Parcel carriers and warehouse operators receive trailers and sea containers loaded from floor to roof with loose cartons. People empty them by hand, in heat and dust, and many hurt their backs. These operators need a truck unloading mobile arm: a machine that drives itself in from the dock, takes cartons off the wall of freight and passes them back to the site's own conveyor. It is sold directly to sites with many docks, with installation and service.

Cartons stand tight against each other, so often only the front is free. Sizes are mixed, and tape, dust and dents are normal. People work near the dock. At a safety stop all motion must cease, but a lifted carton must not fall.

This is a premium machine, but it has to pay for itself against hand unloading, so cost counts wherever the customer gains nothing.

| Need | Target or limit |
|---|---|
| Cartons | 229 mm cube to 610 × 610 × 762 mm, up to 27 kg |
| Rate | at least 400 an hour |
| Wall of freight | 2,340 mm wide, floor to 2,300 mm |
| Container door | 2,340 wide × 2,280 mm high |
| Machine, ready to travel | at most 2,000 wide, 2,800 mm long |
| Mass | at most 1,800 kg |
| Dock plate | 10 % slope, up and down |
| Cartons on their way back | three at once, 800 N |
| Site conveyor | top adjustable, 700 to 950 mm above the floor |
| Supply | three-phase 480 V, 9 kW |
| Tool face | ISO 9409-1-100-6-M8 |
| Operator's screen | VESA 75 |
| Volume | 150 a year |

**Design reasoning**

**What the freight asks**

1. **Reach.** The worst pick is a small carton in a far corner, with the edge of the 310 mm gripper against the container's side. With the machine centred and the freight 1,600 mm ahead of the arm's upright axis, the wrist must get about 1,810 mm from the shoulder. Links of 890 and 1,035 mm, with a 50 mm offset at the elbow, give 1,926 mm. The shoulder stands 1,152 mm above the floor, about halfway up the wall.

2. **Load.** A 27 kg carton weighs 265 N. Held by its front and 762 mm deep, its centre lies 346 + 381 = 727 mm from the wrist centre. That is 193 N m, plus about 30 N m (estimated) for gripper and wrist.

**Where arm, belt and cabinets go**

3. **Belt beside the arm.** The arm stands at the front, with the belt at its side and the cabinets behind. A belt behind the arm would need a half turn per carton instead of a quarter. At 117°/s that adds about 1.5 s, there and back, to a 9 s cycle. The price is an off-centre arm, which the reach sum includes.

4. **Two driven wheels in front, two castors behind.** Steering comes from the difference in wheel speed, so there is no steering gear. A single central castor would be cheaper, but halfway along the wheelbase it leaves 368 mm of support each side. Castors 1,200 mm apart leave 668 mm. On a 10 % slope, 1,600 kg needs about 1,900 N with rolling drag; the wheels give 2 × 259 / 0.15 = 3,450 N.

5. **Welded S355 chassis.** A closed beam, 1,524 × 450 × 190 mm, joins wheels and arm. Two 160 × 80 × 6 tubes run back to the castors. The arm's foot stands on a 25 mm seat, left as welded, with 2 mm of levelling resin between. Milling the seat would put the whole frame on a large machine. At the shoulder's 5,850 N m peak, the furthest of eight M20 bolts sees up to 5.5 kN.

**Six joints sized from the carton back**

6. **Shoulder and turret** share one set: a 2.9 kW servo, spur gears and a hollow cycloidal reducer, 154:1 in all. Rated torque is 18.6 × 154 × 0.85 = 2,440 N m. At full stretch the carton takes 27 × 9.81 × 2.65 = 702 N m, and the arm itself an estimated 1,540. Together that is 92 % of the rating, so the arm's share has to be summed from its weights, larger pad included.

7. **Elbow and wrist.** The elbow has 1,080 N m. Forearm roll has 246 N m through spur gears of 16 and 56 teeth and a hollow reducer, which passes the wrist's cables. With 18 and 54 teeth it would have 211, too little for the 223 that the deepest carton asks. Pitch has 252 N m and the tool flange 64 N m, through strain-wave units that fit the slim wrist. Pitch's pulleys have 26 and 42 teeth; 28 and 40 would give just 223, with no margin.

8. **Iron below, aluminium above.** Foot and turret are ductile iron. From the upper arm outward the castings are A356, because each kilogram at the elbow costs the shoulder 8.7 N m.

**Holding a carton by its face**

9. **Vacuum on foam.** Clamps need gaps beside the carton, and forks need one beneath. A 310 mm plate carries 49 foam cells, each 36 mm square. At 45 kPa they hold 62,800 mm² × 0.045 = 2,830 N. The pad resists about 2,830 × 0.308 / 6 = 145 N m before an edge lifts; the deepest carton asks 265 × 0.381 = 101.

10. **Small cartons.** A 229 mm face covers 25 cells. Each cell draws through a 1.5 mm hole, so the 24 open ones leak only about 0.8 m³/h each (estimated) of the 120 that the blower moves in free flow. Near its 47 kPa limit it moves far less, so whether 45 kPa holds with 24 cells open has to be read off its curve. The blower rides on the chassis, where its 40 kg does not load the arm.

**Taking cartons away**

11. **Sliding belt.** A 600 mm belt runs over a steel bed, its top 848 mm above the floor. The drive pulls 12 / 0.0225 = 533 N; three cartons at an assumed friction of 0.35 need 280. Roller ends taper, so the belt centres itself.

**Hose, cables and stops**

12. **Hose outside, harness inside.** The 54 mm hose does not fit the 24 mm bore of the forearm's roll joint. It loops along the arm through a guide and a spring retractor. Motor cables come up through the hollow turret; those of the outer four motors go on through the shoulder and cross the elbow in a conduit. The camera mast turns with the turret, so its cables hang in a loose bight.

13. **A stop that keeps hold.** Both stop buttons, radars and scanners act on two channels. The arm brakes; belt and wheels ramp down and then lose torque, and the wheels have brakes too. The blower runs on and the valve is open without current, so the carton stays held.

**Making, at 150 a year**

- Chassis, brackets, cabinet: laser-cut plate and sheet, bent where needed, sawn tube, welded and coated. No press tools.
- Arm links: sand castings, machined only at joints and pads. Die-casting tools would not pay back.
- Gears: 42CrMo4, hobbed, hardened at the teeth, ground in the bore.
- Roller journals, shafts, flanges: turned.
- Conveyor frame: sawn 45 mm aluminium profile, with side rails of steel angle.
- Bought: servos, reducers, wheel drives, castors, blower, controller, sensors, belt.

**Assembly and service**

1. Weld and paint the chassis; fit wheel drives, castors, sensors and blower.
2. Join turret, first reducer and foot on the bench; set them on the resin and bolt down.
3. Add motors, upper arm, elbow, forearm and the bench-built wrist.
4. Fit gripper, then mast and cameras.
5. Build the conveyor; tension and track the belt by two front screws.
6. Mount controller, rear cabinet and screen; connect and fill the gearboxes.

Diamond pins clock the links, and a two-pin gauge masters the axes after a repair. Foam and face sheet come off together.

**Check against the brief**

- Cartons: **met by calculation to 547 mm deep** for the grip of a fully covered pad, **missed** beyond that and on fronts under 310 mm. Pitch carries the deepest, at 223 of 252 N m. That is above the pitch reducer's 178 N m rating at 2,000 rpm, so its life is **to be tested**. So are taped or dented faces. On a front under 310 mm the pad also touches the neighbours and may lift them. So the cells need zones, each with a valve that is open without current, to draw only where the carton lies; in a corner pick that is at the pad's edge. How many zones, and how their valves and ducts fit on the plate, has to be worked out. The 25 cells on the smallest front resist just 1,440 × 0.21 / 6 = 50 N m, so the controller has the arm feel a small carton's weight on a trial lift before it swings it, and swing a heavy one more slowly. How slowly is **to be tested**. Slowness does not save a carton that asks more than 50 N m at rest: 762 mm deep, that is any over 50 / 0.381 = 131 N, or 13 kg. The larger pad below covers no more cells there, so such a carton has to be left to a person: **missed**. This stays open: either a support must slide under the carton as it comes out, or the buyer must be asked whether people may lift these. At 762 mm deep the pad resists only 1.4 times the carton's resting moment, so how fast such a carton can be swung is **to be tested**. Vacuum lifting asks for 2, which this pad gives only to 145 / 265 = 0.547 m deep: a 352 mm plate with 64 cells resists 3,690 × 0.35 / 6 = 215 N m against the 202 asked, so the vacuum it reaches is **to be tested**. It has to come together with the zones: without them it would touch the neighbours of every carton under 352 mm, and leave 39 cells open on the smallest front, where this pad leaves 24. With its valves it weighs some 2 kg more (estimated), which adds 6 N m; pitch then bears 229 of its 252. Roll, with the gripper square to a level forearm, bears 223 of its 246 N m, and 229 with the larger pad, close enough that holding it there is **to be tested**.
- Pitch joint screws: class 10.9 on hardened washers, at some 14 kN each, hold 8 × 14 kN × 0.15 × 39 mm = 655 N m against a 433 peak. Class 8.8 without washers, at 9.5 kN, would hold 445; little to spare.
- Rate: **to be tested**.
- Wall: **met** for reach, 1,810 of 1,926 mm; paths with the hose on are **to be tested**. The hose limits the flange to about 80° one way and 100° the other.
- Door: **met** on the level, 1,778 wide and about 2,215 high over the top camera's cable, with the arm folded below mast and screen. With the castors up on a 10 % plate the machine tilts, and the top of the screen's post can rise to about 2,280 mm, but only while still outside. As it passes the lintel, with the plate's lip 400 mm inside (assumed), the castors are 124 mm up and the post reaches 2,179 + 124 × 1,155 / 1,855 = 2,256 mm. The mast comes closer: square to the plate there is (2,280 − 40) × 0.995 = 2,229 mm for its 2,215. So driving in over a sloping plate is **to be tested**, with the longest lip in use.
- Size: **met**, 1,778 × 2,451 mm of 2,000 × 2,800.
- Mass: budget 1,400 kg, but the pieces add up to nearer 1,600. Under the limit; **to be weighed**.
- Slope: **met** for torque; tyre grip **to be tested**. The castor plate yields only some 0.3 mm per kN, so uneven floors need a trial too.
- Three cartons: **met** for belt pull, with the friction **to be tested**. **Missed** for length: laid lengthways, three of the largest need 2,286 mm, and the belt's 1,831 take two. It must run on 460 mm, to the tail. How its bed is carried that far past the rear legs, and how the arm's safe zones keep the pad from striking it when the shoulder swings down, has to be worked out.
- Site conveyor: **met** for height, 848 mm. Until the belt runs on to the tail, the site conveyor's nose must pass beside the rear cabinet, since the belt ends 460 mm short.
- Supply: 480 V **met**; 9 kW **to be tested**. Motor ratings add up to 13.7 kW, but wheels and arm do not work together. That still leaves 11.7, so the controller caps what the arm draws at 5 kW. Blower, belt and 24 V supply draw some 3.8 (estimated), which makes 8.8. What the cap costs in rate is **to be tested**.
- Tool face and screen: **met**, with six M8 on a 100 mm circle and four M4 at 75 × 75 mm.
- Stop with carton held: **to be tested**. If the supply fails, the blower stops too, and the non-return flap keeps the vacuum only until leaks fill the hose. How long that is, and what reserve tank and stored power for the arm it takes to set the carton down, has to be worked out.
- People nearby: not shown. The scanner and radar fields have to be worked out from measured stopping distances.
- Heat and dust: filters guard blower and rear cabinet. How hot cabinet and motors get in a closed container isn't shown, and has to be worked out from their losses.
- Volume: **met** by these processes. Cost: **not costed**, so the payback against hand unloading is still to be calculated.

**Grip too weak, belt too short**

The model below has none of these three: the larger pad, the zones with their valves, and the longer belt. Release waits for them all, and for the choice between a support and people for heavy, deep cartons with small fronts.

design.py (build123d, millimetres) builds the pieces and their assembly, and ends with product, the parts list, where each made piece names the folder of its shop programs. Its other words: bodies: what moves as one, the first standing still; joins: how the copies of a body hold; joints: a tree, each at 0 in the pose drawn; couples: gears, screws, belts and cables; rolls: how it runs on the floor; cables: drawn only; order: each copy with the way it comes from, and how far; show: about six seconds of the product at work; along: threaded on before the wire is fixed; carries: the load of its use; yearly: how many are made in a year; spec: the ratings, loads, sizes and flows of such a product; turn: leaves its place by turning; drives: what moves each axis; tools: tool points with their payload. Part 1 of 7:

FILE: design.py
"""Truck unloading mobile arm: a driven chassis with a six-axis arm, a foam vacuum gripper, a belt conveyor and two cabinets."""
import math
from bisect import bisect
from collections import namedtuple
from functools import cache
from itertools import accumulate

from build123d import *


# ---------------------------------------------------------------- sizes: the arm
DECK = 550                                   # top of the chassis above the floor
SEAT_T, FOOT_BED_T = 25, 2                   # the arm's seat stays as welded; the foot is levelled on a bed of resin
SHOULDER_OUT, SHOULDER_UP, UPPER_L, ELBOW_OFFSET, FOREARM_L, FLANGE_L = 175, 575, 890, 50, 1035, 185
TURN, LEAN, DIP, ROLL, TIP = 10, 23, 22.5, 4, 2.5
STOCK = 3                                    # machining stock on the castings
PRESS = 0.02                                 # interference of outer bearing rings and keys; inner rings have half
PLAY = 0.1                                   # by which the large milled pilots are bored over size
LEAD = 0.8                                   # lead-in chamfer of seats
DIAMOND = {6: (4, 5.96, 1.8), 8: (5, 7.95, 2.2), 12: (8, 11.94, 3.5)}        # diamond pins by the hole for the head: shank, head, width of its two lands
DIAMOND_ANGLE = 60                           # between the flats beside a land

Servo = namedtuple("Servo", "square corner pilot circle screw flange length shaft reach key")
MAIN_SERVO = Servo(160, 204, 130, 175, 10, 16, 290, 32, 80, 10)
ELBOW_SERVO = Servo(130, 166, 110, 145, 8, 12, 175, 24, 45, 8)
WRIST_SERVO = Servo(80, 105, 70, 90, 6, 8, 145, 19, 32, 6)
FLANGE_SERVO = Servo(60, 78, 50, 70, 5, 6, 130, 14, 30, 5)

# Cycloidal reducers, measured from the output face. The flange runs from z0 to z1; tube is the cable tube (outside, bore, length).
Cycloid = namedtuple("Cycloid", "flange z0 z1 pilot pilot_to body length carrier circle count screw out_circle out_count out_screw crank_r crank tube")
MAIN_GEAR = Cycloid(372, 5, 30, 316, 44, 300, 110, 262, 348, 20, 10, 224, 12, 12, 82, 30, (70, 62, 222))
ELBOW_GEAR = Cycloid(232, 5, 25, 186, 35, 180, 70, 160, 210, 12, 8, 130, 8, 12, 42, 18, None)
ROLL_GEAR = Cycloid(192, 3, 33, 150, 41, 144, 68, 124, 172, 8, 6, 96, 6, 8, 36, 10, (30, 24, 120))
ELBOW_MOTOR_FACE = 85                        # from the output face
# Strain-wave units of axes 5 and 6, measured from the output face
WAVE_OUT, WAVE_BODY, WAVE_FLANGE, WAVE_Z0, WAVE_Z1, WAVE_CIRCLE, WAVE_OUT_CIRCLE, WAVE_ADAPTER, WAVE_MOTOR_FACE = 88, 112, 138, 42, 52, 124, 78, 90, 60

# Spur stages
Spur = namedtuple("Spur", "module pinion wheel face z hub circle count screw")     # z: the wheel's seat above the reducer's output face
MAIN_SPUR = Spur(2.5, 24, 104, 25, 122, 90, 110, 6, 8)
ROLL_SPUR = Spur(1.5, 16, 56, 14, 77, 40, 55, 4, 4)
MAIN_CENTRES = MAIN_SPUR.module * (MAIN_SPUR.pinion + MAIN_SPUR.wheel) / 2
ROLL_CENTRES = ROLL_SPUR.module * (ROLL_SPUR.pinion + ROLL_SPUR.wheel) / 2
BACKLASH = 0.15
MOTOR_FACE = 217                             # main motors above their reducer's output face
MOTOR2_ANGLE, MOTOR4_ANGLE = 33, 50          # motor 2 above the level, motor 4 from the upright
PINION_Z, PINION_FACE, PINION_L, PINION_HUB = 119, 31, 86, 52
MAIN_SEAL, ROLL_SEAL, SHAFT_SEAL, SHAFT_SEAL_DEPTH = (70, 90, 10), (30, 42, 7), (18, 26, 4), 14
ELBOW_SEAL = (36, 52, 7)                     # between the grease of axis 3 and its motor

FOOT_H, FOOT_W, FOOT_FLANGE, FOOT_CEILING, FOOT_TOP_R, FOOT_BASE_R, FOOT_BORE = 175, 530, 20, 150, 164, 180, 80
FOOT_BOLTS = [(sx * x, sy * y) for x, y in ((158, 212), (212, 158)) for sx in (-1, 1) for sy in (-1, 1)]
FOOT_DOWELS = [(-235, 0), (235, 0)]
FOOT_VENTS, FOOT_DRAINS = 150, 490          # circles of four 9 mm holes in the top and in the flange
FOOT_BOSS, FOOT_PORT, FOOT_PLUG_FACE, FOOT_LEDGE = 204, 78, 215, 28     # drain boss in front; connector face at the rear
RECESS = 3                                   # depth of the pilots for the reducers' outputs
OIL_WAY, FOOT_SUMP, FOOT_PLUGS = (0, -108), (0, -178), (42, 98)         # the oil of axis 1 comes down through the carrier, and on to the two plugs
OIL_RING, OIL_RING_SEAT = (14, 2), (18, 1.5)                            # the O-ring where it crosses the joint, and its counterbore

TURRET_R, TURRET_TOP, SHOULDER_R, LOBE_R, PAD_R = 192, 352, 188, 104, 101
SHOULDER_FACE, LINK_FACE = -65, 145          # across the arm's plane
MAST_BOSS_X, MAST_BOSS_Z, MAST_BOSS_Y = 75, 278, -205
STAY_AT = (-165, 700)
TURRET_HOLDER, TURRET_HOLDER_FACE = (-MAST_BOSS_X, MAST_BOSS_Z), -MAST_BOSS_Y       # the boss for the hose's anchor
TURRET_TAB = (252, 224, 238)                 # the lashing tab: reach, bottom, top

# Upper arm: along, two edges, inner and outer face, fullness, parting
LINK_MID, LINK_WALL, LINK_FLOOR, LINK_RIM = 205, 15, 172, 268
LINK_ROWS = [(-165, -165, 165, 152, 262, 4.5, LINK_MID), (30, -162, 162, 152, 262, 4.5, LINK_MID), (170, -138, 138, 150, 262, 4.2, LINK_MID),
             (310, -118, 118, 122, 261, 4, LINK_MID), (500, -103, 103, 108, 258, 4, LINK_MID), (640, -94, 94, 112, 256, 4, LINK_MID),
             (755, -94, 94, 147, 256, 4, LINK_MID), (860, -116, 116, 152, 258, 4.5, LINK_MID), (1008, -118, 118, 152, 258, 4.5, LINK_MID)]
LINK_ENDS = dict(start=(165, "z"), end=(118, "z"))
LINK_HUBS = [(0, 146, 125, MAIN_GEAR), (UPPER_L, 100, 80, ELBOW_GEAR)]       # along, boss radius, opening radius, reducer
LID_T, LINK_HOLDER = 3, (430, 122)           # the boss for the hose's anchor: along the arm, and its face
LINK_PAD_FACE, LINK_PADS, LINK_BOSSES = 265, (250, 700), [(520, -45), (520, 45)]        # spare fixing points on the outer face

# Elbow housing: along the forearm, bottom, top, far side, near side, fullness, parting
NECK_X, SEAM_X, HOUSING_WALL, DRUM_R = -305, 10, 9, 118
HOUSING_ROWS = [(NECK_X - STOCK, -48, 148, -98, 98, 2, 0), (-260, -49, 151, -99, 99, 2, 0), (-200, -52, 156, -100, 102, 2.1, 0), (-145, -62, 155, -100, 108, 2.4, 0),
                (-90, -94, 150, -100, 138, 3, 0), (-40, -116, 146, -100, 152, 3.4, 0), (SEAM_X, -120, 144, -100, 155, 3.6, 0)]
HOUSING_HOLDER, HOUSING_HOLDER_FACE = (-262, 132), 80
HOUSING_BEAD = (-188, -54, 156, -100, 103, 2.1, 0)          # the seam line round the neck
BULKHEAD, MOTOR4_FACE, COVER_LUG, COVER_BRIDGE = (-234, -217), 82, -130, 126
HARNESS_PORT, HARNESS_FACE, HARNESS_HOLE = (-178, 72), 104, 44   # in the one sector that the upper arm never reaches
HARNESS_CONDUIT, FITTING_H, FITTING_FLOOR = 42, 24, 6
# The power cable and the resolver lead of motors 3 to 6: diameter, and place in the bundle
POWER_LEADS, RESOLVER_LEADS = [(10, -6, -6), (9, 6, -6), (9, 6, 6), (9, -6, 6)], [(6, 0, -13), (6, 13, 0), (6, 0, 13), (6, -13, 0)]
TAIL_BEARING, TAIL_FACE, TAIL_WALL, TAIL_BOSS_R, TAIL_FLOAT = (15, 24, 5), 11, 13, 18, 0.5       # the 6802 at the roll shaft's rear end, and its hanger
BODY_GAP = 4                                 # between a reducer's body and the raw casting
# Motor cover: along, bottom, top, far side, near side, chamfer, corner radius
COVER_ROWS = [(12, -120, 144, -100, 155, 48, 44), (66, -117, 142, -98, 151, 49, 32), (128, -112, 140, -96, 138, 49, 20), (192, -106, 138, -94, 125, 48, 14), (236, -101, 137, -93, 120, 48, 14)]
COVER_END, COVER_WALL, COVER_SIDE_AT, COVER_TOP_AT = 254, (3.5, 6.5), [(28, -16), (28, -66)], [(30, -5), (30, -70)]
COVER_VENTS = range(104, 210, 30)
COVER_EAR = (34, 158, 190)                   # the ear on the cover's far side: across, its end, its top

FORE_R, FORE_WALL, FORE_FLANGE_R, FORE_FLANGE_T, FORE_CIRCLE, FORE_SPIGOT = 76, 8, 92, 15, 164, 140
FORE_REAR, FORE_FRONT = NECK_X - ROLL_GEAR.z1, -735
GUARD_PADS, GUARD_TOP, GUARD_X, GUARD_TAB = range(-628, -395, 58), 86, (-668, -356), 30

WRIST_R, WRIST_TAIL_R, WRIST_HALF, FORK_HALF, BELT_CENTRES, WRIST_OPENING = 94, 88, 92, 79.5, 195, 108
WRIST_COVER_H, WRIST_COVER_RISE, WRIST_COVER_WALL = 38, 3, 5     # its raised panel keeps the raw ceiling 4 from the shafts' ends
MOTOR_PLATE_T, MOTOR_PLATE_D, MOTOR_PLATE_CIRCLE = 6, 132, 120
WRIST_HOLDER_AT, WRIST_HOLDER_ANGLE, WRIST_HOLDER_SLANT = (282, 0, 91), 131, 13          # the retractor's guide under the far side
PULLEY_RIM, PULLEY_GROOVE = 2.5, (3, 2.1)
PULLEY_PITCH, PULLEY_TEETH, PULLEY_W, PULLEY_Y, BELT5_W, BELT5_T = 5, (26, 42), 20, -103, 15, 1.7        # HTD 5M
PITCH_R, PITCH_HALF, NOSE_R, NOSE_END, PITCH_FLOOR, PITCH_OUT, FLANGE_T = 72, 77, 76, -166, -42, -50, 15
SUPPORT_BEARING = (80, 100, 10)              # 61816
TOOL_D, TOOL_PILOT, TOOL_CIRCLE = 125, 63, 100         # ISO 9409-1-100-6-M8

# ---------------------------------------------------------------- sizes: mast and gripper
BRACKET_T, BRACKET_X, BRACKET_TOP, BRACKET_FRONT, BRACKET_GAP = 8, (-205, 155), 746, -405, (-123, 72, 372)
POST, POST_X, POST_Y, POST_L, MAST_FOOT_T, MAST_CAP_T, CAMERA_PLATE_T, MAST_GUSSET_T = 40, (-120, 106), -360, 842, 12, 6, 5, 4
MAST_X, MAST_BASE = sum(POST_X) / 2, BRACKET_TOP + BRACKET_T + MAST_FOOT_T
LOW_PLATE, HIGH_PLATE, CAMERA_Z, RANGER_Z = (925, 1005), (1418, 1600), (972, 1488), 1568
GRIP_W, GRIP_T, GRIP_Z, PLENUM, PLENUM_RIM, FACE_T, FOAM_T = 310, 20, -118, 10, 16, 3, 20
CELLS, CELL_PITCH, CELL_W, CELL_R, RESTRICTOR = 7, 42, 36, 4, 1.5
CORD, GROOVE_W, GROOVE_DEPTH, PLENUM_PROPS = 2, 3, 1.5, [(x * CELL_PITCH, y * CELL_PITCH) for x in (-1.5, 1.5) for y in (-1.5, 1.5)]
GRIP_POSTS, BOSS_H, VALVE_AT, VALVE_BORE, HOSE_D = [(x, y) for x in (-108, 108) for y in (-85, 85)], 20, (0, -112), 44, 54
GRIP_LEAD_D, HOLDER_UP, HOLDER_W, HOLDER_D = 6, 62, 32, 80       # the gripper's cable lies beside the hose, in one braided sleeve
SLEEVED_D = HOSE_D + GRIP_LEAD_D
SPRING_D, SPRING_WIRE, SPRING_COILS, COLLAR_W = 68, 3, 11, 12    # the hose's retractor: 420 free, 0.24 N/mm
SPRING_LONGEST, SPRING_FITTED = 320, 140     # it works down to 50
SWITCHES_AT = [(-66, -116), (104, -40)]
BOARD_AT, BOARD_SIZE, BOARD_HOLES, BOARD_LIFT, BOARD_T = (0, 100), (80, 50), (72, 42), 6, 1.6

# ---------------------------------------------------------------- sizes: chassis
BEAM_HALF, BEAM_FRONT, BEAM_REAR, BEAM_BOTTOM, DECK_T, WALL_T, RIB_X = 762, -470, -20, 360, 10, 12, 302
BEAM_H, BEAM_MID = DECK - BEAM_BOTTOM - 2 * DECK_T, (BEAM_FRONT + BEAM_REAR) / 2
OUTRIGGER_X, OUTRIGGER_REAR, SEAT_HALF = -968, -200, 280
FENDER_HOLES = [(s * x, z) for s in (-1, 1) for x in (459, 695) for z in (399, 517)]
TUBE_H, TUBE_W, TUBE_WALL, ARM_WALL, SPINE_X, TAIL, CROSS_Y, ARM_Y = 160, 80, 6, 8, 260, 1830, (240, 900, 1780), 1100
REAR_DECK, REAR_DECK_T, CASTOR_X, CASTOR_Y, CASTOR_PLATE_T, CASTOR_TRAIL, CASTOR_D = (-290, 440, 770), 8, 600, 1555, 20, 70, 280
RIB_TAB, WEB_TABS, TAB_PLAY, TAB_SHORT = (407, 503), [(160, 190), (255, 285)], 0.2, 0.5        # tabs that are plug-welded in slots: their heights above the floor
WHEEL_D, WHEEL_W, AXLE_Y, WHEEL_IN, WEB_X, WEB_T, WEB_HALF = 300, 95, -230, 688, 636, 20, 180
PAD_X, PAD_HALF, PAD_T, BRACKET_PLATE_T, WHEEL_GUSSET_T = (469, 690), 232, 25, 15, 10
DRIVE_D, DRIVE_L, DRIVE_FLANGE, DRIVE_CIRCLE, HUB_FACE, HUB_CIRCLE = 130, 146, (190, 14), 162, 80, 105
NOSE_HALF, NOSE_T, NOSE_Z, SCANNER_AT, OVAL_Z = 158, 6, (338, 546), (14, -385), 463
RADAR_AT, RADAR_Z, RADAR_W, RADAR_PAD_T, YOKE_T = [(-672, -410), (388, -410)], 659, 84, 12, 6
STOP_AT, STOP_PAD_T, EYE_AT = (626, -290), 15, (697, -330)
REAR_SCANNER_Y, REAR_MOUNT_HALF, REAR_MOUNT_Y = 1750, 85, (1600, 1815)
BLOWER_AT, BLOWER_R, BLOWER_UP, BLOWER_W, BLOWER_MOTOR = (-600, 270), 180, 190, 140, (176, 320)       # the back of its housing; it stands low behind the beam
SHELF_T, SHELF_HALF = 12, 100
INLET_AT, TEE_Y, FILTER_X, FILTER_D, FILTER_H = (-513, 637), -270, -750, 124, 150
HOSE_ANCHOR_AT = (-314, -55)
HAND_HOLE, HAND_HOLES_AT, BEAM_PORT = (220, 200, 40), [(-150, AXLE_Y), (150, AXLE_Y)], 60
TRAY_W, TRAY_H, TRAY_T, TRAY_END, TIE_PITCH = 100, 30, 2, 940, 120
LEAD_CLIP, DECK_PORT, DECK_PORT_AT = 12, 16, (70, 1478)

# ---------------------------------------------------------------- sizes: conveyor
BELT_X, BELT_W, BELT_T, ROLLER_Y, ROLLER_Z, ROLLER_D, ROLLER_WALL = -660, 600, 3, (-395, 1385), 822, 45, 3
ROLLER_L, CROWN_L, CROWN, CROWN_LAND = BELT_W + 12, 100, 0.5, 20      # both ends of a roller taper, so that the belt centres itself
ROLLER_TUBE_L = ROLLER_L - 2 * (CROWN_L + CROWN_LAND)
PROFILE, LEG_X, LEG_Y, LEG_TOP = 45, 285, (-335, 330, 1150), 740
RAIL, RAIL_T, BED_T, BELT_PLAY, END_PLATE_T, END_PLATE_SCREWS = 50, 5, 3, 7, 12, (72, 112)
RAIL_HALF = BELT_W / 2 + BELT_PLAY + BED_T   # the return run has its play between the bed's flanges
CORNER, CORNER_W, CORNER_T = 40, 36, 5       # the brackets at the front legs' feet
NUT_BAR_T, JACK_X, JACK_SIZE, END_PLATE_L = 10, 160, (16, 25, 16), 137
ROLLER_BEARING, JOURNAL_OUT, GEARMOTOR_EAR = (15, 32, 9), 72, 46      # 6002
GEARMOTOR_DROP, GEARMOTOR_MOTOR = 135, (140, 210)                    # a flat gear case, whose IEC 71 motor lies under the belt
IDLER_Y, IDLER_Z, IDLER_D, IDLER_AXLE = (130, 860), 803, 16, 8          # they carry the return run, and stand above the rails' R7 root
EYE_REACH, EYE_T, EYE_Z = 118, 3, 84

# ---------------------------------------------------------------- sizes: cabinets and screen
CONTROLLER = (-235, 365, 800, 1520, 920, 1880)
STAND_T, STAND_FLANGE, FLOOR_T = 6, 60, 5
CABINET = (-235, 425, 1530, 1810, DECK + REAR_DECK_T, 1838)
SKIN, RETURN, DOOR_DEPTH, PANEL_T, PANEL_GAP, PANEL_POST_D = 2, 26, 20, 4, 16, 30
VENT_W, VENTS_AT = 124, [(1630, 800), (1630, 1480)]          # cut-outs for the filter fan and its outlet
CONTROLS_X, CONTROLS_Z, HANDLE_AT, HINGE_Z = 352, (1700, 1600, 1500, 1400, 1300, 1200), (-165, 1250), (760, 1640)
DIN_Z, CABLE_PORTS, PORT_HOLE = (1690, 1500), [(-110, 614), (70, 614), (240, 614)], 80
# Each cable has its own tight hole in one of the three entries: entry, place in it, diameter
ENTRIES = {"gripper": (0, -20, 16, 6), "left radar": (0, 0, 22, 6), "photo eye": (0, 20, 16, 5), "earth": (0, 24, -4, 6), "belt": (0, -18, -8, 10), "blower": (0, 4, -16, 10),
           "left wheel": (1, -16, -8, 12), "right wheel": (1, 16, -8, 12), "front camera": (1, -10, 16, 6), "scanner": (1, 10, 16, 6), "rear scanner": (1, 0, -24, 6),
           "controller": (2, 14, -14, 18), "data": (2, -12, -20, 8), "safety": (2, -24, -6, 7), "screen": (2, 26, 8, 7), "right radar": (2, -8, -2, 6), "stop": (2, -22, 10, 6),
           "range camera": (2, -10, 22, 6), "high camera": (2, 2, 12, 6), "low camera": (2, 10, 24, 6)}
BLANK_AT = (130, 1790)
GASKET_W, GASKET_T, GASKET_IN, GASKET_WALL, CAM_RAMP = 14, 19.5, 8, 1.5, 5
STIFFENER, STIFFENER_X, STIFFENER_L = (40, 20, 2), -120, 1120
TARGET, TARGET_T = (-40, 180, 1090, 1570), 3
SCREEN_AT, SCREEN_SIZE, SCREEN_BACK, SCREEN_POST, SCREEN_POST_W, BOOM_Z, BOOM_H, BOOM_T = (575, 2103), (300, 184, 34), 392, (318, 900), 50, 2121, 96, 8

# ---------------------------------------------------------------- frames
WAY = {"X": Vector(1, 0, 0), "Y": Vector(0, 1, 0), "Z": Vector(0, 0, 1)}


def point(axis, level, at=(0, 0)):
    """The point at that level of an axis; at gives the other two coordinates in the order x, y, z."""
    return Vector(*at[:"XYZ".index(axis)], level, *at["XYZ".index(axis):])


def facing(side, level, at=(0, 0)):
    """A frame at that point whose z looks toward a side such as "-Y"."""
    return Plane(point(side[1], level, at), WAY["Y" if side[1] == "X" else "X"], WAY[side[1]] * (1 if side[0] == "+" else -1)).location


def polar(r, angle, at=(0, 0)):
    return at[0] + r * math.cos(math.radians(angle)), at[1] + r * math.sin(math.radians(angle))


def ring(circle, count, start=0, at=(0, 0)):
    return [polar(circle / 2, start + 360 * k / count, at) for k in range(count)]


def grid(us, vs):
    return [(u, v) for u in us for v in vs]


FLOOR = Location()
FOOT = Pos(0, 0, DECK + SEAT_T + FOOT_BED_T)
TURRET = FOOT * Rot(0, 0, TURN)
SHOULDER_AT = (-SHOULDER_OUT, SHOULDER_UP)
UPPER = TURRET * Pos(point("Y", 0, SHOULDER_AT)) * Rot(0, LEAN, 0)
LINK = UPPER * Plane((0, 0, 0), (0, 0, 1), (0, 1, 0)).location
ELBOW = UPPER * Pos(0, 0, UPPER_L) * Rot(0, -LEAN - DIP, 0)
FOREARM = ELBOW * Pos(0, 0, ELBOW_OFFSET) * Rot(ROLL, 0, 0)
WRIST = FOREARM * Pos(-FOREARM_L, 0, 0)
HAND = WRIST * Rot(0, DIP + TIP, 0)

# Each reducer has a frame on its case and one on its output; z runs from the output face toward the motor.
CASE1, OUT1 = TURRET * facing("+Z", FOOT_H), FOOT * facing("+Z", FOOT_H)
CASE2, OUT2 = TURRET * facing("-Y", LINK_FACE, SHOULDER_AT) * Rot(0, 0, MOTOR2_ANGLE), LINK * facing("-Z", LINK_FACE)
CASE3, OUT3 = ELBOW * facing("-Y", LINK_FACE), LINK * facing("-Z", LINK_FACE, (UPPER_L, 0))
CASE4, OUT4 = ELBOW * facing("+X", FORE_REAR, (0, ELBOW_OFFSET)) * Rot(0, 0, 90 + MOTOR4_ANGLE), FOREARM * facing("+X", FORE_REAR)
CASE5, OUT5 = WRIST * facing("-Y", PITCH_OUT), HAND * facing("-Y", PITCH_OUT)
FLANGE5 = CASE5 * Rot(0, 0, 22.5)            # the belt runs between the heads of its screws
CASE6 = HAND * facing("+Z", FLANGE_T - FLANGE_L)
TOOL = HAND * Pos(0, 0, -FLANGE_L)
MOTOR2_AT = polar(MAIN_CENTRES, MOTOR2_ANGLE, SHOULDER_AT)
MOTOR4_AT = polar(ROLL_CENTRES, 90 + MOTOR4_ANGLE, (0, ELBOW_OFFSET))
OVER = Rot(180, 0, 0)
PINIONS = [case * Pos(MAIN_CENTRES, 0, PINION_Z) * Rot(0, 0, 180 / MAIN_SPUR.pinion) for case in (CASE1, CASE2)]
MAIN_MOTORS = [TURRET * facing("-Z", FOOT_H + MOTOR_FACE, (MAIN_CENTRES, 0)), TURRET * facing("+Y", LINK_FACE - MOTOR_FACE, MOTOR2_AT)]
MOTOR3 = CASE3 * Pos(0, 0, ELBOW_MOTOR_FACE) * OVER
MOTOR4 = ELBOW * facing("-X", MOTOR4_FACE, MOTOR4_AT)
PINION4 = CASE4 * Pos(ROLL_CENTRES, 0, ROLL_SPUR.z - 1) * Rot(0, 0, 180 / ROLL_SPUR.pinion)
MOTOR5 = WRIST * facing("-Y", -WRIST_HALF, (BELT_CENTRES, 0))
GENERATOR6 = CASE6 * Rot(0, 0, 180)
MOTOR6 = GENERATOR6 * Pos(0, 0, WAVE_MOTOR_FACE) * OVER

# ---------------------------------------------------------------- holes and screws
PITCH = {3: 0.5, 4: 0.7, 5: 0.8, 6: 1, 8: 1.25, 10: 1.5, 12: 1.75, 14: 2, 16: 2, 18: 1.5, 20: 2.5}          # M18 is the fine thread of the oil plugs
CORE = {3: 2.5, 4: 3.3, 5: 4.2, 6: 5, 8: 6.8, 10: 8.5, 12: 10.2, 14: 12, 16: 14, 18: 16.5, 20: 17.5}
CLEAR = {3: 3.4, 4: 4.5, 5: 5.5, 6: 6.6, 8: 9, 10: 11, 12: 13.5, 14: 15.5, 16: 17.5, 20: 22}
CAP_HEAD = {3: 5.5, 4: 7, 5: 8.5, 6: 10, 8: 13, 10: 16, 12: 18, 14: 21, 16: 24, 20: 30}
HEX_KEY = {3: 2.5, 4: 3, 5: 4, 6: 5, 8: 6, 10: 8, 12: 10, 14: 12, 16: 14, 20: 17}
BUTTON_HEAD = {3: 5.7, 4: 7.6, 5: 9.5, 6: 10.5, 8: 14, 10: 17.5}
HEXAGON_HEAD = {8: (13, 5.3), 12: (18, 7.5), 16: (24, 10), 20: (30, 12.5)}
WASHER = {6: (6.4, 12, 1.6), 12: (13, 24, 2.5), 16: (17, 30, 3), 20: (21, 37, 3)}

# kind: "clear" and "ream" go through, "tap" is blind, "tap through", "flat" has a flat floor, "seat" is a bored fit with a lead-in, "sink" a 90 degree countersink,
# "pin" is blind and reamed, "way" is a blind drilling for oil or grease
Hole = namedtuple("Hole", "kind at along d depth")


def holes(kind, side, level, points, d, depth):
    """Holes that enter a face which looks toward that side."""
    return [Hole(kind, point(side[1], level, p), WAY[side[1]] * (-1 if side[0] == "+" else 1), d, depth) for p in points]


class Screws:
    """A set of like screws. Their heads bear at that level and look toward that side, in each of the frames; grip is the way to the tapped piece."""

    def __init__(self, name, standard, frames, side, level, points, grip):
        self.name, self.standard, self.grip = name, standard, grip
        self.d, self.length = map(int, standard.split(" M")[1].split("x"))
        self.frames = frames if isinstance(frames, list) else [frames]
        self.pattern = [facing(side, level, p) for p in points]
        self.seats = [frame * seat for frame in self.frames for seat in self.pattern]
        self.copies = [f"{name}-{k + 1}" for k in range(len(self.seats))]
        SCREWS.append(self)

    def of(self, k):
        """The names of the screws in the k-th frame."""
        return self.copies[k * len(self.pattern):(k + 1) * len(self.pattern)]

    def holes(self, kind, piece, below, d, depth, every):
        planes = [Plane(piece.inverse() * seat * Pos(0, 0, -below)) for seat in (self.seats if every else self.seats[:len(self.pattern)])]
        tidy = lambda v, digits: Vector(*(round(c, digits) for c in v))
        return [Hole(kind, tidy(p.origin, 5), tidy(-p.z_dir, 9), d, depth) for p in planes]

    def clear(self, piece, below=0, depth=None, every=False):
        """Clearance holes, in the coordinates of the piece that stands in that frame; every: for the screws of all frames."""
        sunk = self.holes("sink", piece, 0, 2.24 * self.d, 0, every) if self.standard.startswith("ISO10642") and not below else []
        return self.holes("clear", piece, below, CLEAR[self.d], depth or self.grip - below, every) + sunk

    def taps(self, piece, through=None, every=False):
        depth = through or math.ceil(self.length - self.grip + 1.5 * PITCH[self.d])
        return self.holes("tap through" if through else "tap", piece, self.grip, self.d, depth, every)

    def spots(self, piece, d, height, below=0, every=False):
        """Counterbores or spot faces that begin height above the face on which the head or its washer bears."""
        return self.holes("flat", piece, below - height, d, height, every)

    def placed(self):
        return [seat * make_screw(self.standard) for seat in self.seats]


SCREWS = []                                  # all are set with medium thread lock


class Dowels:
    """Like pins that clock one piece on the next. Each stands across a joint face, at the origin of its seat, and is pressed that deep into the piece on the +z side.
    A diamond pin leaves the centring to a pilot, which lies on its seat's x axis."""

    def __init__(self, name, d, length, deep, seats, diamond=False):
        self.name, self.d, self.length, self.deep, self.seats, self.diamond = name, d, length, deep, seats, diamond
        self.copies = [f"{name}-{k + 1}" for k in range(len(seats))]
        self.shank = DIAMOND[d][0] if diamond else d
        DOWELS.append(self)

    def tight(self, piece, k=0, through=None):
        return [hole_along("ream" if through else "pin", piece, self.seats[k] * OVER, self.shank, through or self.deep + 2)]

    def sliding(self, piece, k=0, through=None):
        return [hole_along("ream" if through else "pin", piece, self.seats[k], self.d, through or self.length - self.deep + 2)]

    def placed(self):
        pin = make_diamond_pin(self.d, self.length, self.deep) if self.diamond else make_dowel(self.d, self.length)
        return [seat * Pos(0, 0, self.deep - self.length) * pin for seat in self.seats]


DOWELS = []


def hole_along(kind, piece, frame, d, depth):
    """A hole that enters along the frame's -z, in the coordinates of the piece."""
    plane = Plane(piece.inverse() * frame)
    return Hole(kind, Vector(*(round(c, 5) for c in plane.origin)), Vector(*(round(-c, 9) for c in plane.z_dir)), d, depth)


def radial(frame, angle, level, r):
    """A frame that looks outward from the z axis of another."""
    return frame * Rot(0, 0, angle) * facing("+X", r, (0, level))


def key_top(servo):
    return servo.shaft / 2 + min(3, 0.4 * servo.key)


def motor_screws(name, servo, length, frames):
    return Screws(name, f"ISO4762 M{servo.screw}x{length}", frames, "-Z", -servo.flange, ring(servo.circle, 4, 45), servo.flange)


def case_screws(name, gear, length, frames):
    """From the output side, with their heads sunk in the reducer's flange."""
    sunk = gear.z0 + gear.screw + 1
    return Screws(name, f"ISO4762 M{gear.screw}x{length}", frames, "-Z", sunk, ring(gear.circle, gear.count, 180 / gear.count), gear.z1 - sunk)


def output_screws(name, gear, length, frame, wall):
    return Screws(name, f"ISO4762 M{gear.out_screw}x{length}", frame, "-Z", -wall, ring(gear.out_circle, gear.out_count, 180 / gear.out_count), wall)


def wheel_screws(name, spur, length, frames, web):
    return Screws(name, f"ISO4762 M{spur.screw}x{length}", frames, "+Z", spur.z + web, ring(spur.circle, spur.count, 30), web)


# ---------------------------------------------------------------- outlines and features
def outline(points):
    """A face from corners (u, v), or (u, v, radius) where the corner is rounded."""
    path = []
    for before, corner, after in zip(points[-1:] + points[:-1], points, points[1:] + points[:1]):
        p = Vector(corner[:2])
        a, b = (Vector(before[:2]) - p).normalized(), (Vector(after[:2]) - p).normalized()
        if len(corner) > 2 and corner[2]:
            half = math.radians(a.get_angle(b)) / 2
            run = corner[2] / math.tan(half)
            path.append((p + a * run, p + (a + b).normalized() * corner[2] * (1 / math.sin(half) - 1), p + b * run))
        else:
            path.append((p,))
    edges = []
    for here, following in zip(path, path[1:] + path[:1]):
        if len(here) == 3:
            edges.append(Edge.make_three_point_arc(*here))
        if (here[-1] - following[0]).length > 1e-6:
            edges.append(Edge.make_line(here[-1], following[0]))
    return Face(Wire(edges))


def rect(u0, u1, v0, v1, r=0):
    return outline([(u0, v0, r), (u1, v0, r), (u1, v1, r), (u0, v1, r)])


def disc(d, at=(0, 0)):
    return Face(Wire.make_circle(d / 2, Plane((*at, 0))))


def tangents(circles):
    """The directions in which the straight runs of a taut band round circles (u, v, r), given anticlockwise, look outward."""
    return [math.degrees(math.atan2(b[1] - a[1], b[0] - a[0]) - math.acos((a[2] - b[2]) / math.dist(a[:2], b[:2]))) for a, b in zip(circles, circles[1:] + circles[:1])]


def hull(circles, inset=0):
    """The face inside a taut band round the circles; one with a negative radius presses it in from outside."""
    ways, edges = tangents(circles), []
    for k, (here, following) in enumerate(zip(circles, circles[1:] + circles[:1])):
        middle = ways[k - 1] + ((ways[k] - ways[k - 1]) % 360 - 360 * (here[2] < 0)) / 2
        edges.append(Edge.make_three_point_arc(*(polar(here[2] - inset, way, here) for way in (ways[k - 1], middle, ways[k]))))
        edges.append(Edge.make_line(polar(here[2] - inset, ways[k], here), polar(following[2] - inset, ways[k], following)))
    return Face(Wire(edges))


def folded(points, t, r):
    """The section of a bent sheet: points run along one face, the thickness lies to their left, r is the inside radius."""
    points = [Vector(p) for p in points]
    ways = [(b - a).normalized() for a, b in zip(points, points[1:])]
    lefts = [Vector(-w.Y, w.X) for w in ways]
    near, far = [tuple(points[0])[:2]], [tuple(points[0] + lefts[0] * t)[:2]]
    for p, a, b, w in zip(points[1:], lefts, lefts[1:], ways[1:]):
        turns_left = a.dot(w) > 0
        near.append((p.X, p.Y, r + t if turns_left else r))
        far.append((*tuple(p + (a + b) * (t / (1 + a.dot(b))))[:2], r if turns_left else r + t))
    return outline(near + [tuple(points[-1])[:2], tuple(points[-1] + lefts[-1] * t)[:2]] + far[::-1])


def teeth(module, count):
    """The outline of an involute spur gear, 20 degrees, with a tooth on +x."""
    r, angle = module * count / 2, math.radians(20)
    base, root, tip = r * math.cos(angle), r - 1.25 * module, r + module
    involute = lambda radius: math.tan(a := math.acos(min(base / radius, 1))) - a
    half = lambda radius: math.degrees((math.pi * module - BACKLASH) / 4 / r + involute(r) - involute(radius))
    foot, edges = max(base, root), []
    for k in range(count):
        at = 360 * k / count
        flank = lambda side: [polar(radius, at + side * half(radius)) for radius in (foot, (foot + tip) / 2, tip)]
        rising, falling = flank(-1), flank(1)[::-1]
        edges += [Edge.make_three_point_arc(*rising), Edge.make_three_point_arc(rising[-1], polar(tip, at), falling[0]), Edge.make_three_point_arc(*falling)]
        gap = [polar(root, at + half(foot)), polar(root, at + 180 / count), polar(root, at + 360 / count - half(foot))]
        edges += [Edge.make_three_point_arc(*gap)]
        if foot > root:
            edges += [Edge.make_line(falling[-1], gap[0]), Edge.make_line(gap[-1], polar(foot, at + 360 / count - half(foot)))]
    return Face(Wire(edges))


def across(axis, level, face):
    """An outline laid across an axis at that level."""
    return facing({"X": "+X", "Y": "-Y", "Z": "+Z"}[axis], level) * face


def slab(axis, face, a, b, mode=Mode.ADD):
    """Extrudes an outline, or a list of them, along an axis from a to b."""
    extrude([across(axis, a, f) for f in (face if isinstance(face, list) else [face])], amount=abs(b - a), dir=WAY[axis] * math.copysign(1, b - a), mode=mode)


def block(x0, x1, y0, y1, z0, z1, mode=Mode.ADD):
    slab("Z", rect(x0, x1, y0, y1), z0, z1, mode)


def turned(axis, profile, at=(0, 0), mode=Mode.ADD):
    """Revolves a profile of (radius, level) or (radius, level, corner radius) about an axis through at."""
    origin, out = point(axis, 0, at), WAY["Z" if axis == "X" else "X"]
    revolve(Plane(origin, out, out.cross(WAY[axis])) * outline(profile), Axis(origin, WAY[axis]), mode=mode)


def cone(axis, at, r0, a, r1, b, mode=Mode.ADD):
    turned(axis, [(0, a), (r0, a), (r1, b), (0, b)], at, mode)


def sleeve(bore, outside, a, b):
    return [(bore / 2, a), (outside / 2, a), (outside / 2, b), (bore / 2, b)]


def lofted(axis, sections, mode=Mode.ADD, ruled=True):
    """Lofts through (level, outline) along an axis."""
    add(Solid.make_loft([across(axis, level, face).outer_wire() for level, face in sections], ruled), mode=mode)


def hole_solid(h):
    r = h.d / 2
    if h.kind == "tap":
        core, deep = CORE[h.d] / 2, h.depth + 2 * PITCH[h.d]
        profile = [(r, 0), (r, h.depth), (core, h.depth), (core, deep), (0, deep + core * math.tan(math.radians(20)))]
    elif h.kind == "seat":
        profile = [(r + LEAD, 0), (r, LEAD), (r, h.depth), (0, h.depth)]
    elif h.kind == "sink":
        profile = [(r, 0), (0, r)]
    elif h.kind in ("pin", "way"):
        profile = [(r, 0), (r, h.depth), (0, h.depth + r * math.tan(math.radians(31)))]
    else:
        profile = [(r, 0), (r, h.depth), (0, h.depth)]
    return Plane(h.at, z_dir=h.along) * Solid.revolve(Plane.XZ * outline([(0, 0)] + profile), 360, Axis.Z)


def drill(list_of_holes):
    for kind in dict.fromkeys(h.kind for h in list_of_holes):
        add([hole_solid(h) for h in list_of_holes if h.kind == kind], mode=Mode.SUBTRACT)


def threads(list_of_holes):
    """The tapped holes of a bought unit."""
    return [{"male": False, "d": h.d, "pitch": PITCH[h.d], "from": list(h.at), "to": list(h.at + h.along * h.depth)} for h in list_of_holes if h.kind.startswith("tap")]


# ---------------------------------------------------------------- sculpted bodies
def section(x, y0, y1, z0, z1, n, mid, slope, side):
    """The outline across X at x: y0 to y1 wide at height mid, z0 to z1 high. n: 2 an ellipse, 3 full, 6 nearly square; (above, below) if they differ. Both halves lean in from mid by slope, the draft."""
    y, half, edges = (y0 + y1) / 2, (y1 - y0) / 2, []
    for high, power in zip((z1 - mid, z0 - mid), n if isinstance(n, tuple) else (n, n)):
        if abs(high) < 1e-6:
            edges.append(Edge.make_line((x, y1, mid), (x, y0, mid)))
            continue
        lean = min(slope * abs(high), 0.6 * half)
        turns = [k * math.pi / 400 for k in range(401)]
        rise = [abs(math.sin(t)) ** (2 / power) if 0 < k < 400 else 0 for k, t in enumerate(turns)]
        fine = [Vector(x, y + (half - lean * r) * math.copysign(abs(math.cos(t)) ** (2 / power), math.cos(t)), mid + high * r) for t, r in zip(turns, rise)]
        run = [0, *accumulate((b - a).length for a, b in zip(fine, fine[1:]))]
        spots = [(bisect(run, s := run[-1] * k / 12) - 1, s) for k in range(1, 12)]
        points = [fine[0], *(fine[i] + (fine[i + 1] - fine[i]) * ((s - run[i]) / (run[i + 1] - run[i])) for i, s in spots), fine[-1]]
        ways = [Vector(0, -lean, way * high).normalized() * (run[-1] / 12) for way in (1, -1)]
        edges.append(Edge.make_spline(points, ways, parameters=list(range(13)), scale=False))
    return Wire([edges[side < 0], Edge.make_line((x, y0, mid), (x, y1, mid))] if side else edges)


def rounded(s, depth, how):
    """Rows that close the end s over depth: a "dome", a barrel about "y" or "z" (which narrows at its tip, for draft), or "flat" with an edge of that radius."""
    x, y0, y1, z0, z1, n, mid = s
    y, out = (y0 + y1) / 2, []
    for f in (0.12, 0.2, 0.3, 0.4, 0.5, 0.6, 0.7, 0.8, 0.87, 0.93, 0.97, 0.99, 1):
        fy, fz = {"dome": (f, f), "y": (1, f), "z": (f, 1 - (1 - f) ** 4 * 1.3), "flat": (1, 1)}[how]
        edge = abs(depth) * (1 - f) * (how == "flat")
        out.append((x + depth * (1 - math.sqrt(1 - f * f)), y + (y0 - y) * fy + edge, y + (y1 - y) * fy - edge, mid + (z0 - mid) * fz + edge, mid + (z1 - mid) * fz - edge, n, mid))
    return out


def even(rows):
    """Rows at even steps, on curves that pass through the given ones and never overshoot them: a loft through uneven sections bulges."""
    flat = [(*r[:5], *(r[5] if isinstance(r[5], tuple) else (r[5], r[5])), r[6]) for r in rows]
    steps = [math.hypot(b[0] - a[0], max(abs(v - u) for u, v in zip(a[1:5], b[1:5]))) for a, b in zip(flat, flat[1:])]
    rates = [[(v - u) / h for u, v in zip(a, b)] for a, b, h in zip(flat, flat[1:], steps)]
    slopes = [rates[0], *([2 * p * q / (p + q) if p * q > 0 else 0 for p, q in zip(a, b)] for a, b in zip(rates, rates[1:])), rates[-1]]
    out, count = [], min(max(round(sum(steps) / 15), 20), 40)
    for i in range(count):
        s, k = i * sum(steps) / (count - 1), 0
        while k < len(steps) - 1 and s > steps[k]:
            s, k = s - steps[k], k + 1
        t, h = s / steps[k], steps[k]
        r = [(1 + 2 * t) * (1 - t) ** 2 * a + t * (1 - t) ** 2 * h * p + t * t * (3 - 2 * t) * b + t * t * (t - 1) * h * q for a, b, p, q in zip(flat[k], flat[k + 1], slopes[k], slopes[k + 1])]
        out.append((*r[:5], (r[5], r[6]), r[7]))
    return out


def laid(rows, wall, start, end, past):
    rows = [(*r[:5], r[5] if len(r) > 5 else 2.5, r[6] if len(r) > 6 else (r[3] + r[4]) / 2) for r in rows]
    if wall:
        slope = lambda k, i: (rows[min(k + 1, len(rows) - 1)][i] - rows[max(k - 1, 0)][i]) / (rows[min(k + 1, len(rows) - 1)][0] - rows[max(k - 1, 0)][0])
        rows = [(r[0], *(r[i] + wall * math.hypot(1, slope(k, i)) * (1 if i % 2 else -1) for i in range(1, 5)), *r[5:]) for k, r in enumerate(rows)]
    for way, how in ((1, start), (-1, end)):
        first, rest = (rows[0], rows[1:]) if way > 0 else (rows[-1], rows[-2::-1])
        first = (first[0] + way * (wall if how else -past * bool(wall)), *first[1:])
        rows = ((rounded(first, way * max(how[0] - wall, 1), how[1]) if how else [first]) + rest)[::way]
    return even(rows)


def body(rows, wall=0.0, start=None, end=None, side=0, past=1.0, draft=1.5, at=Plane.XY):
    """A smooth solid along X through rows (x, y0, y1, z0, z1, n, mid); n and mid may be left off; mid = z0 (a flat bottom) is for solid bodies with square or dome ends only.
    start, end: (depth, "dome", "y", "z" or "flat") closes that end inside the first or last x, round or with an edge radius, and the next row lies further in than depth; None cuts it square and leaves it open.
    With wall: the room inside, which runs past an open end. side: 1 or -1 gives only what lies above or below mid; a room then reaches 1 past it, so that a half shell is the one less the other. at: where X, Y and Z lie."""
    rows = [(*r[:6], r[6] - side * bool(wall)) for r in laid(rows, wall, start, end, past)]
    near = [(rows[max(k - 1, 0)], rows[min(k + 1, len(rows) - 1)]) for k in range(len(rows))]
    steep = [min(math.hypot(1, max(abs(b[1] - a[1]), abs(b[2] - a[2])) / (b[0] - a[0])), 4) for a, b in near]
    return Solid.make_loft([at * section(*r, math.tan(math.radians(draft)) * s, side) for r, s in zip(rows, steep)])


# ---------------------------------------------------------------- the arm's fastenings
FOOT_BOLT = Screws("Foot bolt", "ISO4017 M20x45", FOOT, "+Z", FOOT_FLANGE + WASHER[20][2], FOOT_BOLTS, FOOT_FLANGE + WASHER[20][2] + FOOT_BED_T)
DRAIN_PLUG = Screws("Drain plug", "ISO4762 M16x16", FOOT, "-Y", -FOOT_BOSS, [(0, z) for z in FOOT_PLUGS], 0)                          # with thread sealant
SUMP_PLUG = Screws("Sump plug", "ISO4026 M10x10", FOOT, "-Z", 1, [FOOT_SUMP], -1)                                                        # closes the drilling
PLUG_SCREW = Screws("Connector screw", "ISO4762 M6x16", FOOT, "+Y", FOOT_PLUG_FACE + 6, grid((-62, 62), (50, 126)), 6)
OUT1_SCREW = output_screws("Foot screw", MAIN_GEAR, 45, OUT1, FOOT_H - FOOT_CEILING)
CASE_SCREW = case_screws("Main reducer screw", MAIN_GEAR, 30, [CASE1, CASE2])
WHEEL_WEB = 12
WHEEL_SCREW = wheel_screws("Centre gear screw", MAIN_SPUR, 20, [CASE1, CASE2], WHEEL_WEB)
MAIN_MOTOR_SCREW = motor_screws("Main motor screw", MAIN_SERVO, 30, MAIN_MOTORS)
OUT2_SCREW = output_screws("Shoulder screw", MAIN_GEAR, 45, OUT2, LINK_FLOOR - LINK_FACE)
OUT3_SCREW = output_screws("Elbow screw", ELBOW_GEAR, 40, OUT3, LINK_FLOOR - LINK_FACE)
LID_SCREWS = [Screws(name, "ISO7380 M5x12", LINK, "+Z", LINK_RIM + LID_T, ring(boss + opening, 4, 45, (x, 0)), LID_T)
              for name, (x, boss, opening, gear) in zip(("Shoulder lid screw", "Elbow lid screw"), LINK_HUBS)]
CASE3_SCREW = case_screws("Elbow reducer screw", ELBOW_GEAR, 25, CASE3)
MOTOR3_SCREW = motor_screws("Elbow motor screw", ELBOW_SERVO, 20, MOTOR3)
CASE4_SCREW = case_screws("Roll reducer screw", ROLL_GEAR, 35, CASE4)
OUT4_SCREW = Screws("Forearm screw", "ISO4762 M8x75", OUT4, "+Z", 59, ring(ROLL_GEAR.out_circle, ROLL_GEAR.out_count, 30), 59)
WHEEL4_SCREW = wheel_screws("Roll gear screw", ROLL_SPUR, 20, CASE4, ROLL_SPUR.face)
MOTOR4_SCREW = motor_screws("Roll motor screw", WRIST_SERVO, 20, MOTOR4)
COVER_SIDE_SCREW = Screws("Cover side screw", "ISO4762 M5x12", ELBOW, "-Y", COVER_LUG - 4, COVER_SIDE_AT, 4)
COVER_TOP_SCREW = Screws("Cover top screw", "ISO10642 M5x25", ELBOW, "+Z", COVER_BRIDGE + 17.5, COVER_TOP_AT, 17.5)
NECK_PLUG = Screws("Grease plug", "ISO7380 M6x8", ELBOW, "-Y", -97, [(-280, ELBOW_OFFSET)], 0)
WRIST_SCREW = Screws("Wrist screw", "ISO4762 M8x30", FOREARM, "+X", FORE_FRONT + FORE_FLANGE_T, ring(FORE_CIRCLE, 8, 22.5), FORE_FLANGE_T)
GUARD_SCREW = Screws("Guard screw", "ISO7380 M5x10", FOREARM, "+Z", GUARD_TOP + 1.5, [(x, 0) for x in GUARD_PADS], 1.5)

CASE5_SCREW = Screws("Pitch reducer screw", "ISO4762 M5x20", FLANGE5, "+Z", WAVE_Z1, ring(WAVE_CIRCLE, 8, 22.5), WAVE_Z1 - WAVE_Z0)
OUT5_SCREW = Screws("Pitch body screw", "ISO4762 M6x16", OUT5, "-Z", PITCH_OUT - PITCH_FLOOR, ring(WAVE_OUT_CIRCLE, 8, 22.5), PITCH_FLOOR - PITCH_OUT)       # class 10.9, on hardened washers
MOTOR5_SCREW = motor_screws("Pitch motor screw", WRIST_SERVO, 14, MOTOR5)
PLATE5_SCREW = Screws("Motor plate screw", "ISO4762 M4x16", MOTOR5, "+Z", MOTOR_PLATE_T, [polar(MOTOR_PLATE_CIRCLE / 2, a) for a in (65, 115, 245, 295)], MOTOR_PLATE_T)
STUB = WRIST * facing("+Y", WRIST_HALF)
STUB_T = 6
STUB_SCREW = Screws("Stub screw", "ISO4762 M5x16", STUB, "+Z", STUB_T, ring(118, 6, 30), STUB_T)
WRIST_COVERS = [WRIST * facing(side, level) for side, level in (("-Y", -WRIST_HALF), ("+Y", WRIST_HALF))]
WRIST_OUTLINE = [(0, 0, WRIST_R), (BELT_CENTRES, 0, WRIST_TAIL_R)]
WRIST_COVER_SCREW = Screws("Wrist cover screw", "ISO4762 M4x30", WRIST_COVERS, "+Z", 21,
                           [polar(WRIST_R - 11, a) for a in (110, 160, 200, 250)] + [(x, s * (82 - x * 0.03)) for x in (45, 105, 165) for s in (-1, 1)]
                           + [polar(WRIST_TAIL_R - 11, a, (BELT_CENTRES, 0)) for a in (-65, -25, 25, 65)], 21)
MOTOR6_SCREW = motor_screws("Flange motor screw", FLANGE_SERVO, 14, MOTOR6)
CASE6_SCREW = Screws("Flange reducer screw", "ISO4762 M5x20", CASE6, "-Z", WAVE_Z0, ring(WAVE_CIRCLE, 8, 22.5), WAVE_Z1 - WAVE_Z0)
OUT6_SCREW = Screws("Tool flange screw", "ISO4762 M6x16", CASE6, "-Z", -8, ring(WAVE_OUT_CIRCLE, 8, 22.5), 8)
PINION_SET = Screws("Pinion set screw", "ISO4026 M8x8", PINIONS, "+X", key_top(MAIN_SERVO) + 8, [(0, 60)], 0)
ROLL_PIN, ROLL_PIN_Z = 4, 21.5               # cross pin of the roll pinion
PULLEYS = [WRIST * facing("-Y", PULLEY_Y, (BELT_CENTRES, 0)), WRIST * facing("+Y", PULLEY_Y - PULLEY_W)]
PULLEY_SETS = [Screws(name, "ISO4026 M4x6", frame, "+X", key_top(servo) + 6, [(0, 11)], 0)
               for name, frame, servo in zip(("Motor pulley set screw", "Reducer pulley set screw"), PULLEYS, (WRIST_SERVO, FLANGE_SERVO))]
MAST_BOLT = Screws("Mast bolt", "ISO4017 M16x35", TURRET, "-Y", MAST_BOSS_Y - 8 - WASHER[16][2], [(s * MAST_BOSS_X, MAST_BOSS_Z) for s in (-1, 1)], 8 + WASHER[16][2])
STAY_L = LINK_FACE - MOTOR_FACE - MAST_BOSS_Y
STAY_SCREW = Screws("Stay screw", "ISO4762 M12x160", TURRET, "-Y", MAST_BOSS_Y - 8, [STAY_AT], STAY_L + 8)
GRIPPER_TOP_T = 12
TOOL_SCREW = Screws("Gripper screw", "ISO4762 M8x25", TOOL, "-Z", -GRIPPER_TOP_T, ring(TOOL_CIRCLE, 6, 30), GRIPPER_TOP_T)
TOOL_DOWEL = polar(TOOL_CIRCLE / 2, 0)
# Each link is clocked on its reducer, and the wrist on the forearm, by a diamond pin. It is pressed into the link up to its head, which a blind hole then shuts in
ARM_DOWEL = Dowels("Arm dowel", 12, 36, 22, [frame * Pos(gear.out_circle / 2, 0, 0) * OVER for frame, gear in ((OUT1, MAIN_GEAR), (OUT2, MAIN_GEAR), (OUT3, ELBOW_GEAR))], diamond=True)
FOREARM_DOWEL = Dowels("Forearm dowel", 8, 20, 11, [OUT4 * Pos(ROLL_GEAR.out_circle / 2, 0, 0) * OVER, FOREARM * facing("+X", FORE_FRONT, (FORE_CIRCLE / 2, 0))], diamond=True)
WAVE_DOWEL = Dowels("Wrist dowel", 6, 16, 8, [frame * Pos(-WAVE_OUT_CIRCLE / 2, 0, 0) * OVER for frame in (OUT5, CASE6)], diamond=True)
MAST_SLEEVE, MAST_SLEEVE_IN = (16.5, 20, 0, 12), 5           # dowel sleeves round the two mast bolts
MAST_SLEEVES = [TURRET * facing("-Y", MAST_BOSS_Y + MAST_SLEEVE_IN, (s * MAST_BOSS_X, MAST_BOSS_Z)) for s in (-1, 1)]
FOOT_DOWEL_L, FOOT_DOWEL_IN = 30, 16         # shut in between two blind holes


def gauge_hole(piece, joint, angle, level, r):
    """Both links of a joint have one. In the mastering pose, which is the pose as drawn, the two take a gauge with two pins."""
    return [hole_along("pin", piece, radial(joint, angle, level, r + 1), 6, 9)]


FOOT_GAUGE = gauge_hole(FOOT, OUT1, 20, -14, FOOT_TOP_R + 1)
TURRET_GAUGE = gauge_hole(TURRET, OUT1, 20, 60, TURRET_R) + gauge_hole(TURRET, OUT2, 90, 60, SHOULDER_R)
LINK_GAUGE = gauge_hole(LINK, OUT2, 90, LINK_FACE - LINK_MID, 165) + gauge_hole(LINK, CASE3, 60, LINK_FACE - LINK_MID, 118)
HOUSING_GAUGE = gauge_hole(ELBOW, CASE3, 60, 35, DRUM_R - 1) + gauge_hole(ELBOW, OUT4, 0, 41, 98)
FOREARM_GAUGE = gauge_hole(FOREARM, OUT4, 0, -10, FORE_R + 2)
WRIST_GAUGE = gauge_hole(WRIST, STUB, 180, -6, WRIST_R)
PITCH_GAUGE = gauge_hole(HAND, STUB, 180, -26, PITCH_R) + gauge_hole(HAND, CASE6, 180, 62, NOSE_R)
TOOL_GAUGE = gauge_hole(TOOL, CASE6, 180, -7, TOOL_D / 2)

FOOT_CLAMP_HOLES = holes("clear", "+Z", FOOT_H + RECESS, ring(FOOT_VENTS, 4), 9, 32) + holes("clear", "+Z", FOOT_FLANGE + 2, ring(FOOT_DRAINS, 4, 14), 9, FOOT_FLANGE + 2)
FOOT_HOLES = (FOOT_BOLT.clear(FOOT, WASHER[20][2], FOOT_FLANGE) + FOOT_BOLT.spots(FOOT, 42, 5, WASHER[20][2]) + OUT1_SCREW.clear(FOOT) + OUT1_SCREW.spots(FOOT, 22, 3)
              + holes("seat", "+Z", FOOT_H + RECESS, [(0, 0)], MAIN_GEAR.carrier + PLAY, RECESS) + holes("pin", "-Z", 0, FOOT_DOWELS, 12, FOOT_DOWEL_L - FOOT_DOWEL_IN + 1) + DRAIN_PLUG.taps(FOOT) + PLUG_SCREW.taps(FOOT)
              + ARM_DOWEL.tight(FOOT, 0, FOOT_H - FOOT_CEILING + 2) + holes("flat", "+Z", FOOT_H, [OIL_WAY], *OIL_RING_SEAT))
FOOT_OIL_WAYS = (holes("way", "+Z", FOOT_H, [OIL_WAY], 12, FOOT_H - FOOT_PLUGS[1] + 3) + holes("way", "-Y", -FOOT_BOSS, [(0, FOOT_PLUGS[1])], CORE[16], FOOT_BOSS + OIL_WAY[1])
                 + holes("way", "-Y", -FOOT_BOSS, [(0, FOOT_PLUGS[0])], CORE[16], FOOT_BOSS + FOOT_SUMP[1] + 4) + holes("way", "-Z", 0, [FOOT_SUMP], CORE[10], FOOT_PLUGS[1]) + holes("tap", "-Z", 0, [FOOT_SUMP], 10, 14))
TURRET_FACE = FOOT_H + MAIN_GEAR.z1
SHOULDER_BACK, PAD_FACE, MOTOR1_FACE = LINK_FACE - MAIN_GEAR.z1, LINK_FACE - MOTOR_FACE, FOOT_H + MOTOR_FACE
HEAD_POCKETS = holes("flat", "+Y", SHOULDER_BACK, ring(MAIN_GEAR.circle, MAIN_GEAR.count, MOTOR2_ANGLE, SHOULDER_AT), 18, 11)
HARNESS_AT, HARNESS_Z = (30, -80), (399, 407)
HARNESS_SCREW = Screws("Harness clamp screw", "ISO4762 M8x65", TURRET, "+Z", HARNESS_Z[1], [HARNESS_AT], HARNESS_Z[1] - TURRET_TOP - 1)
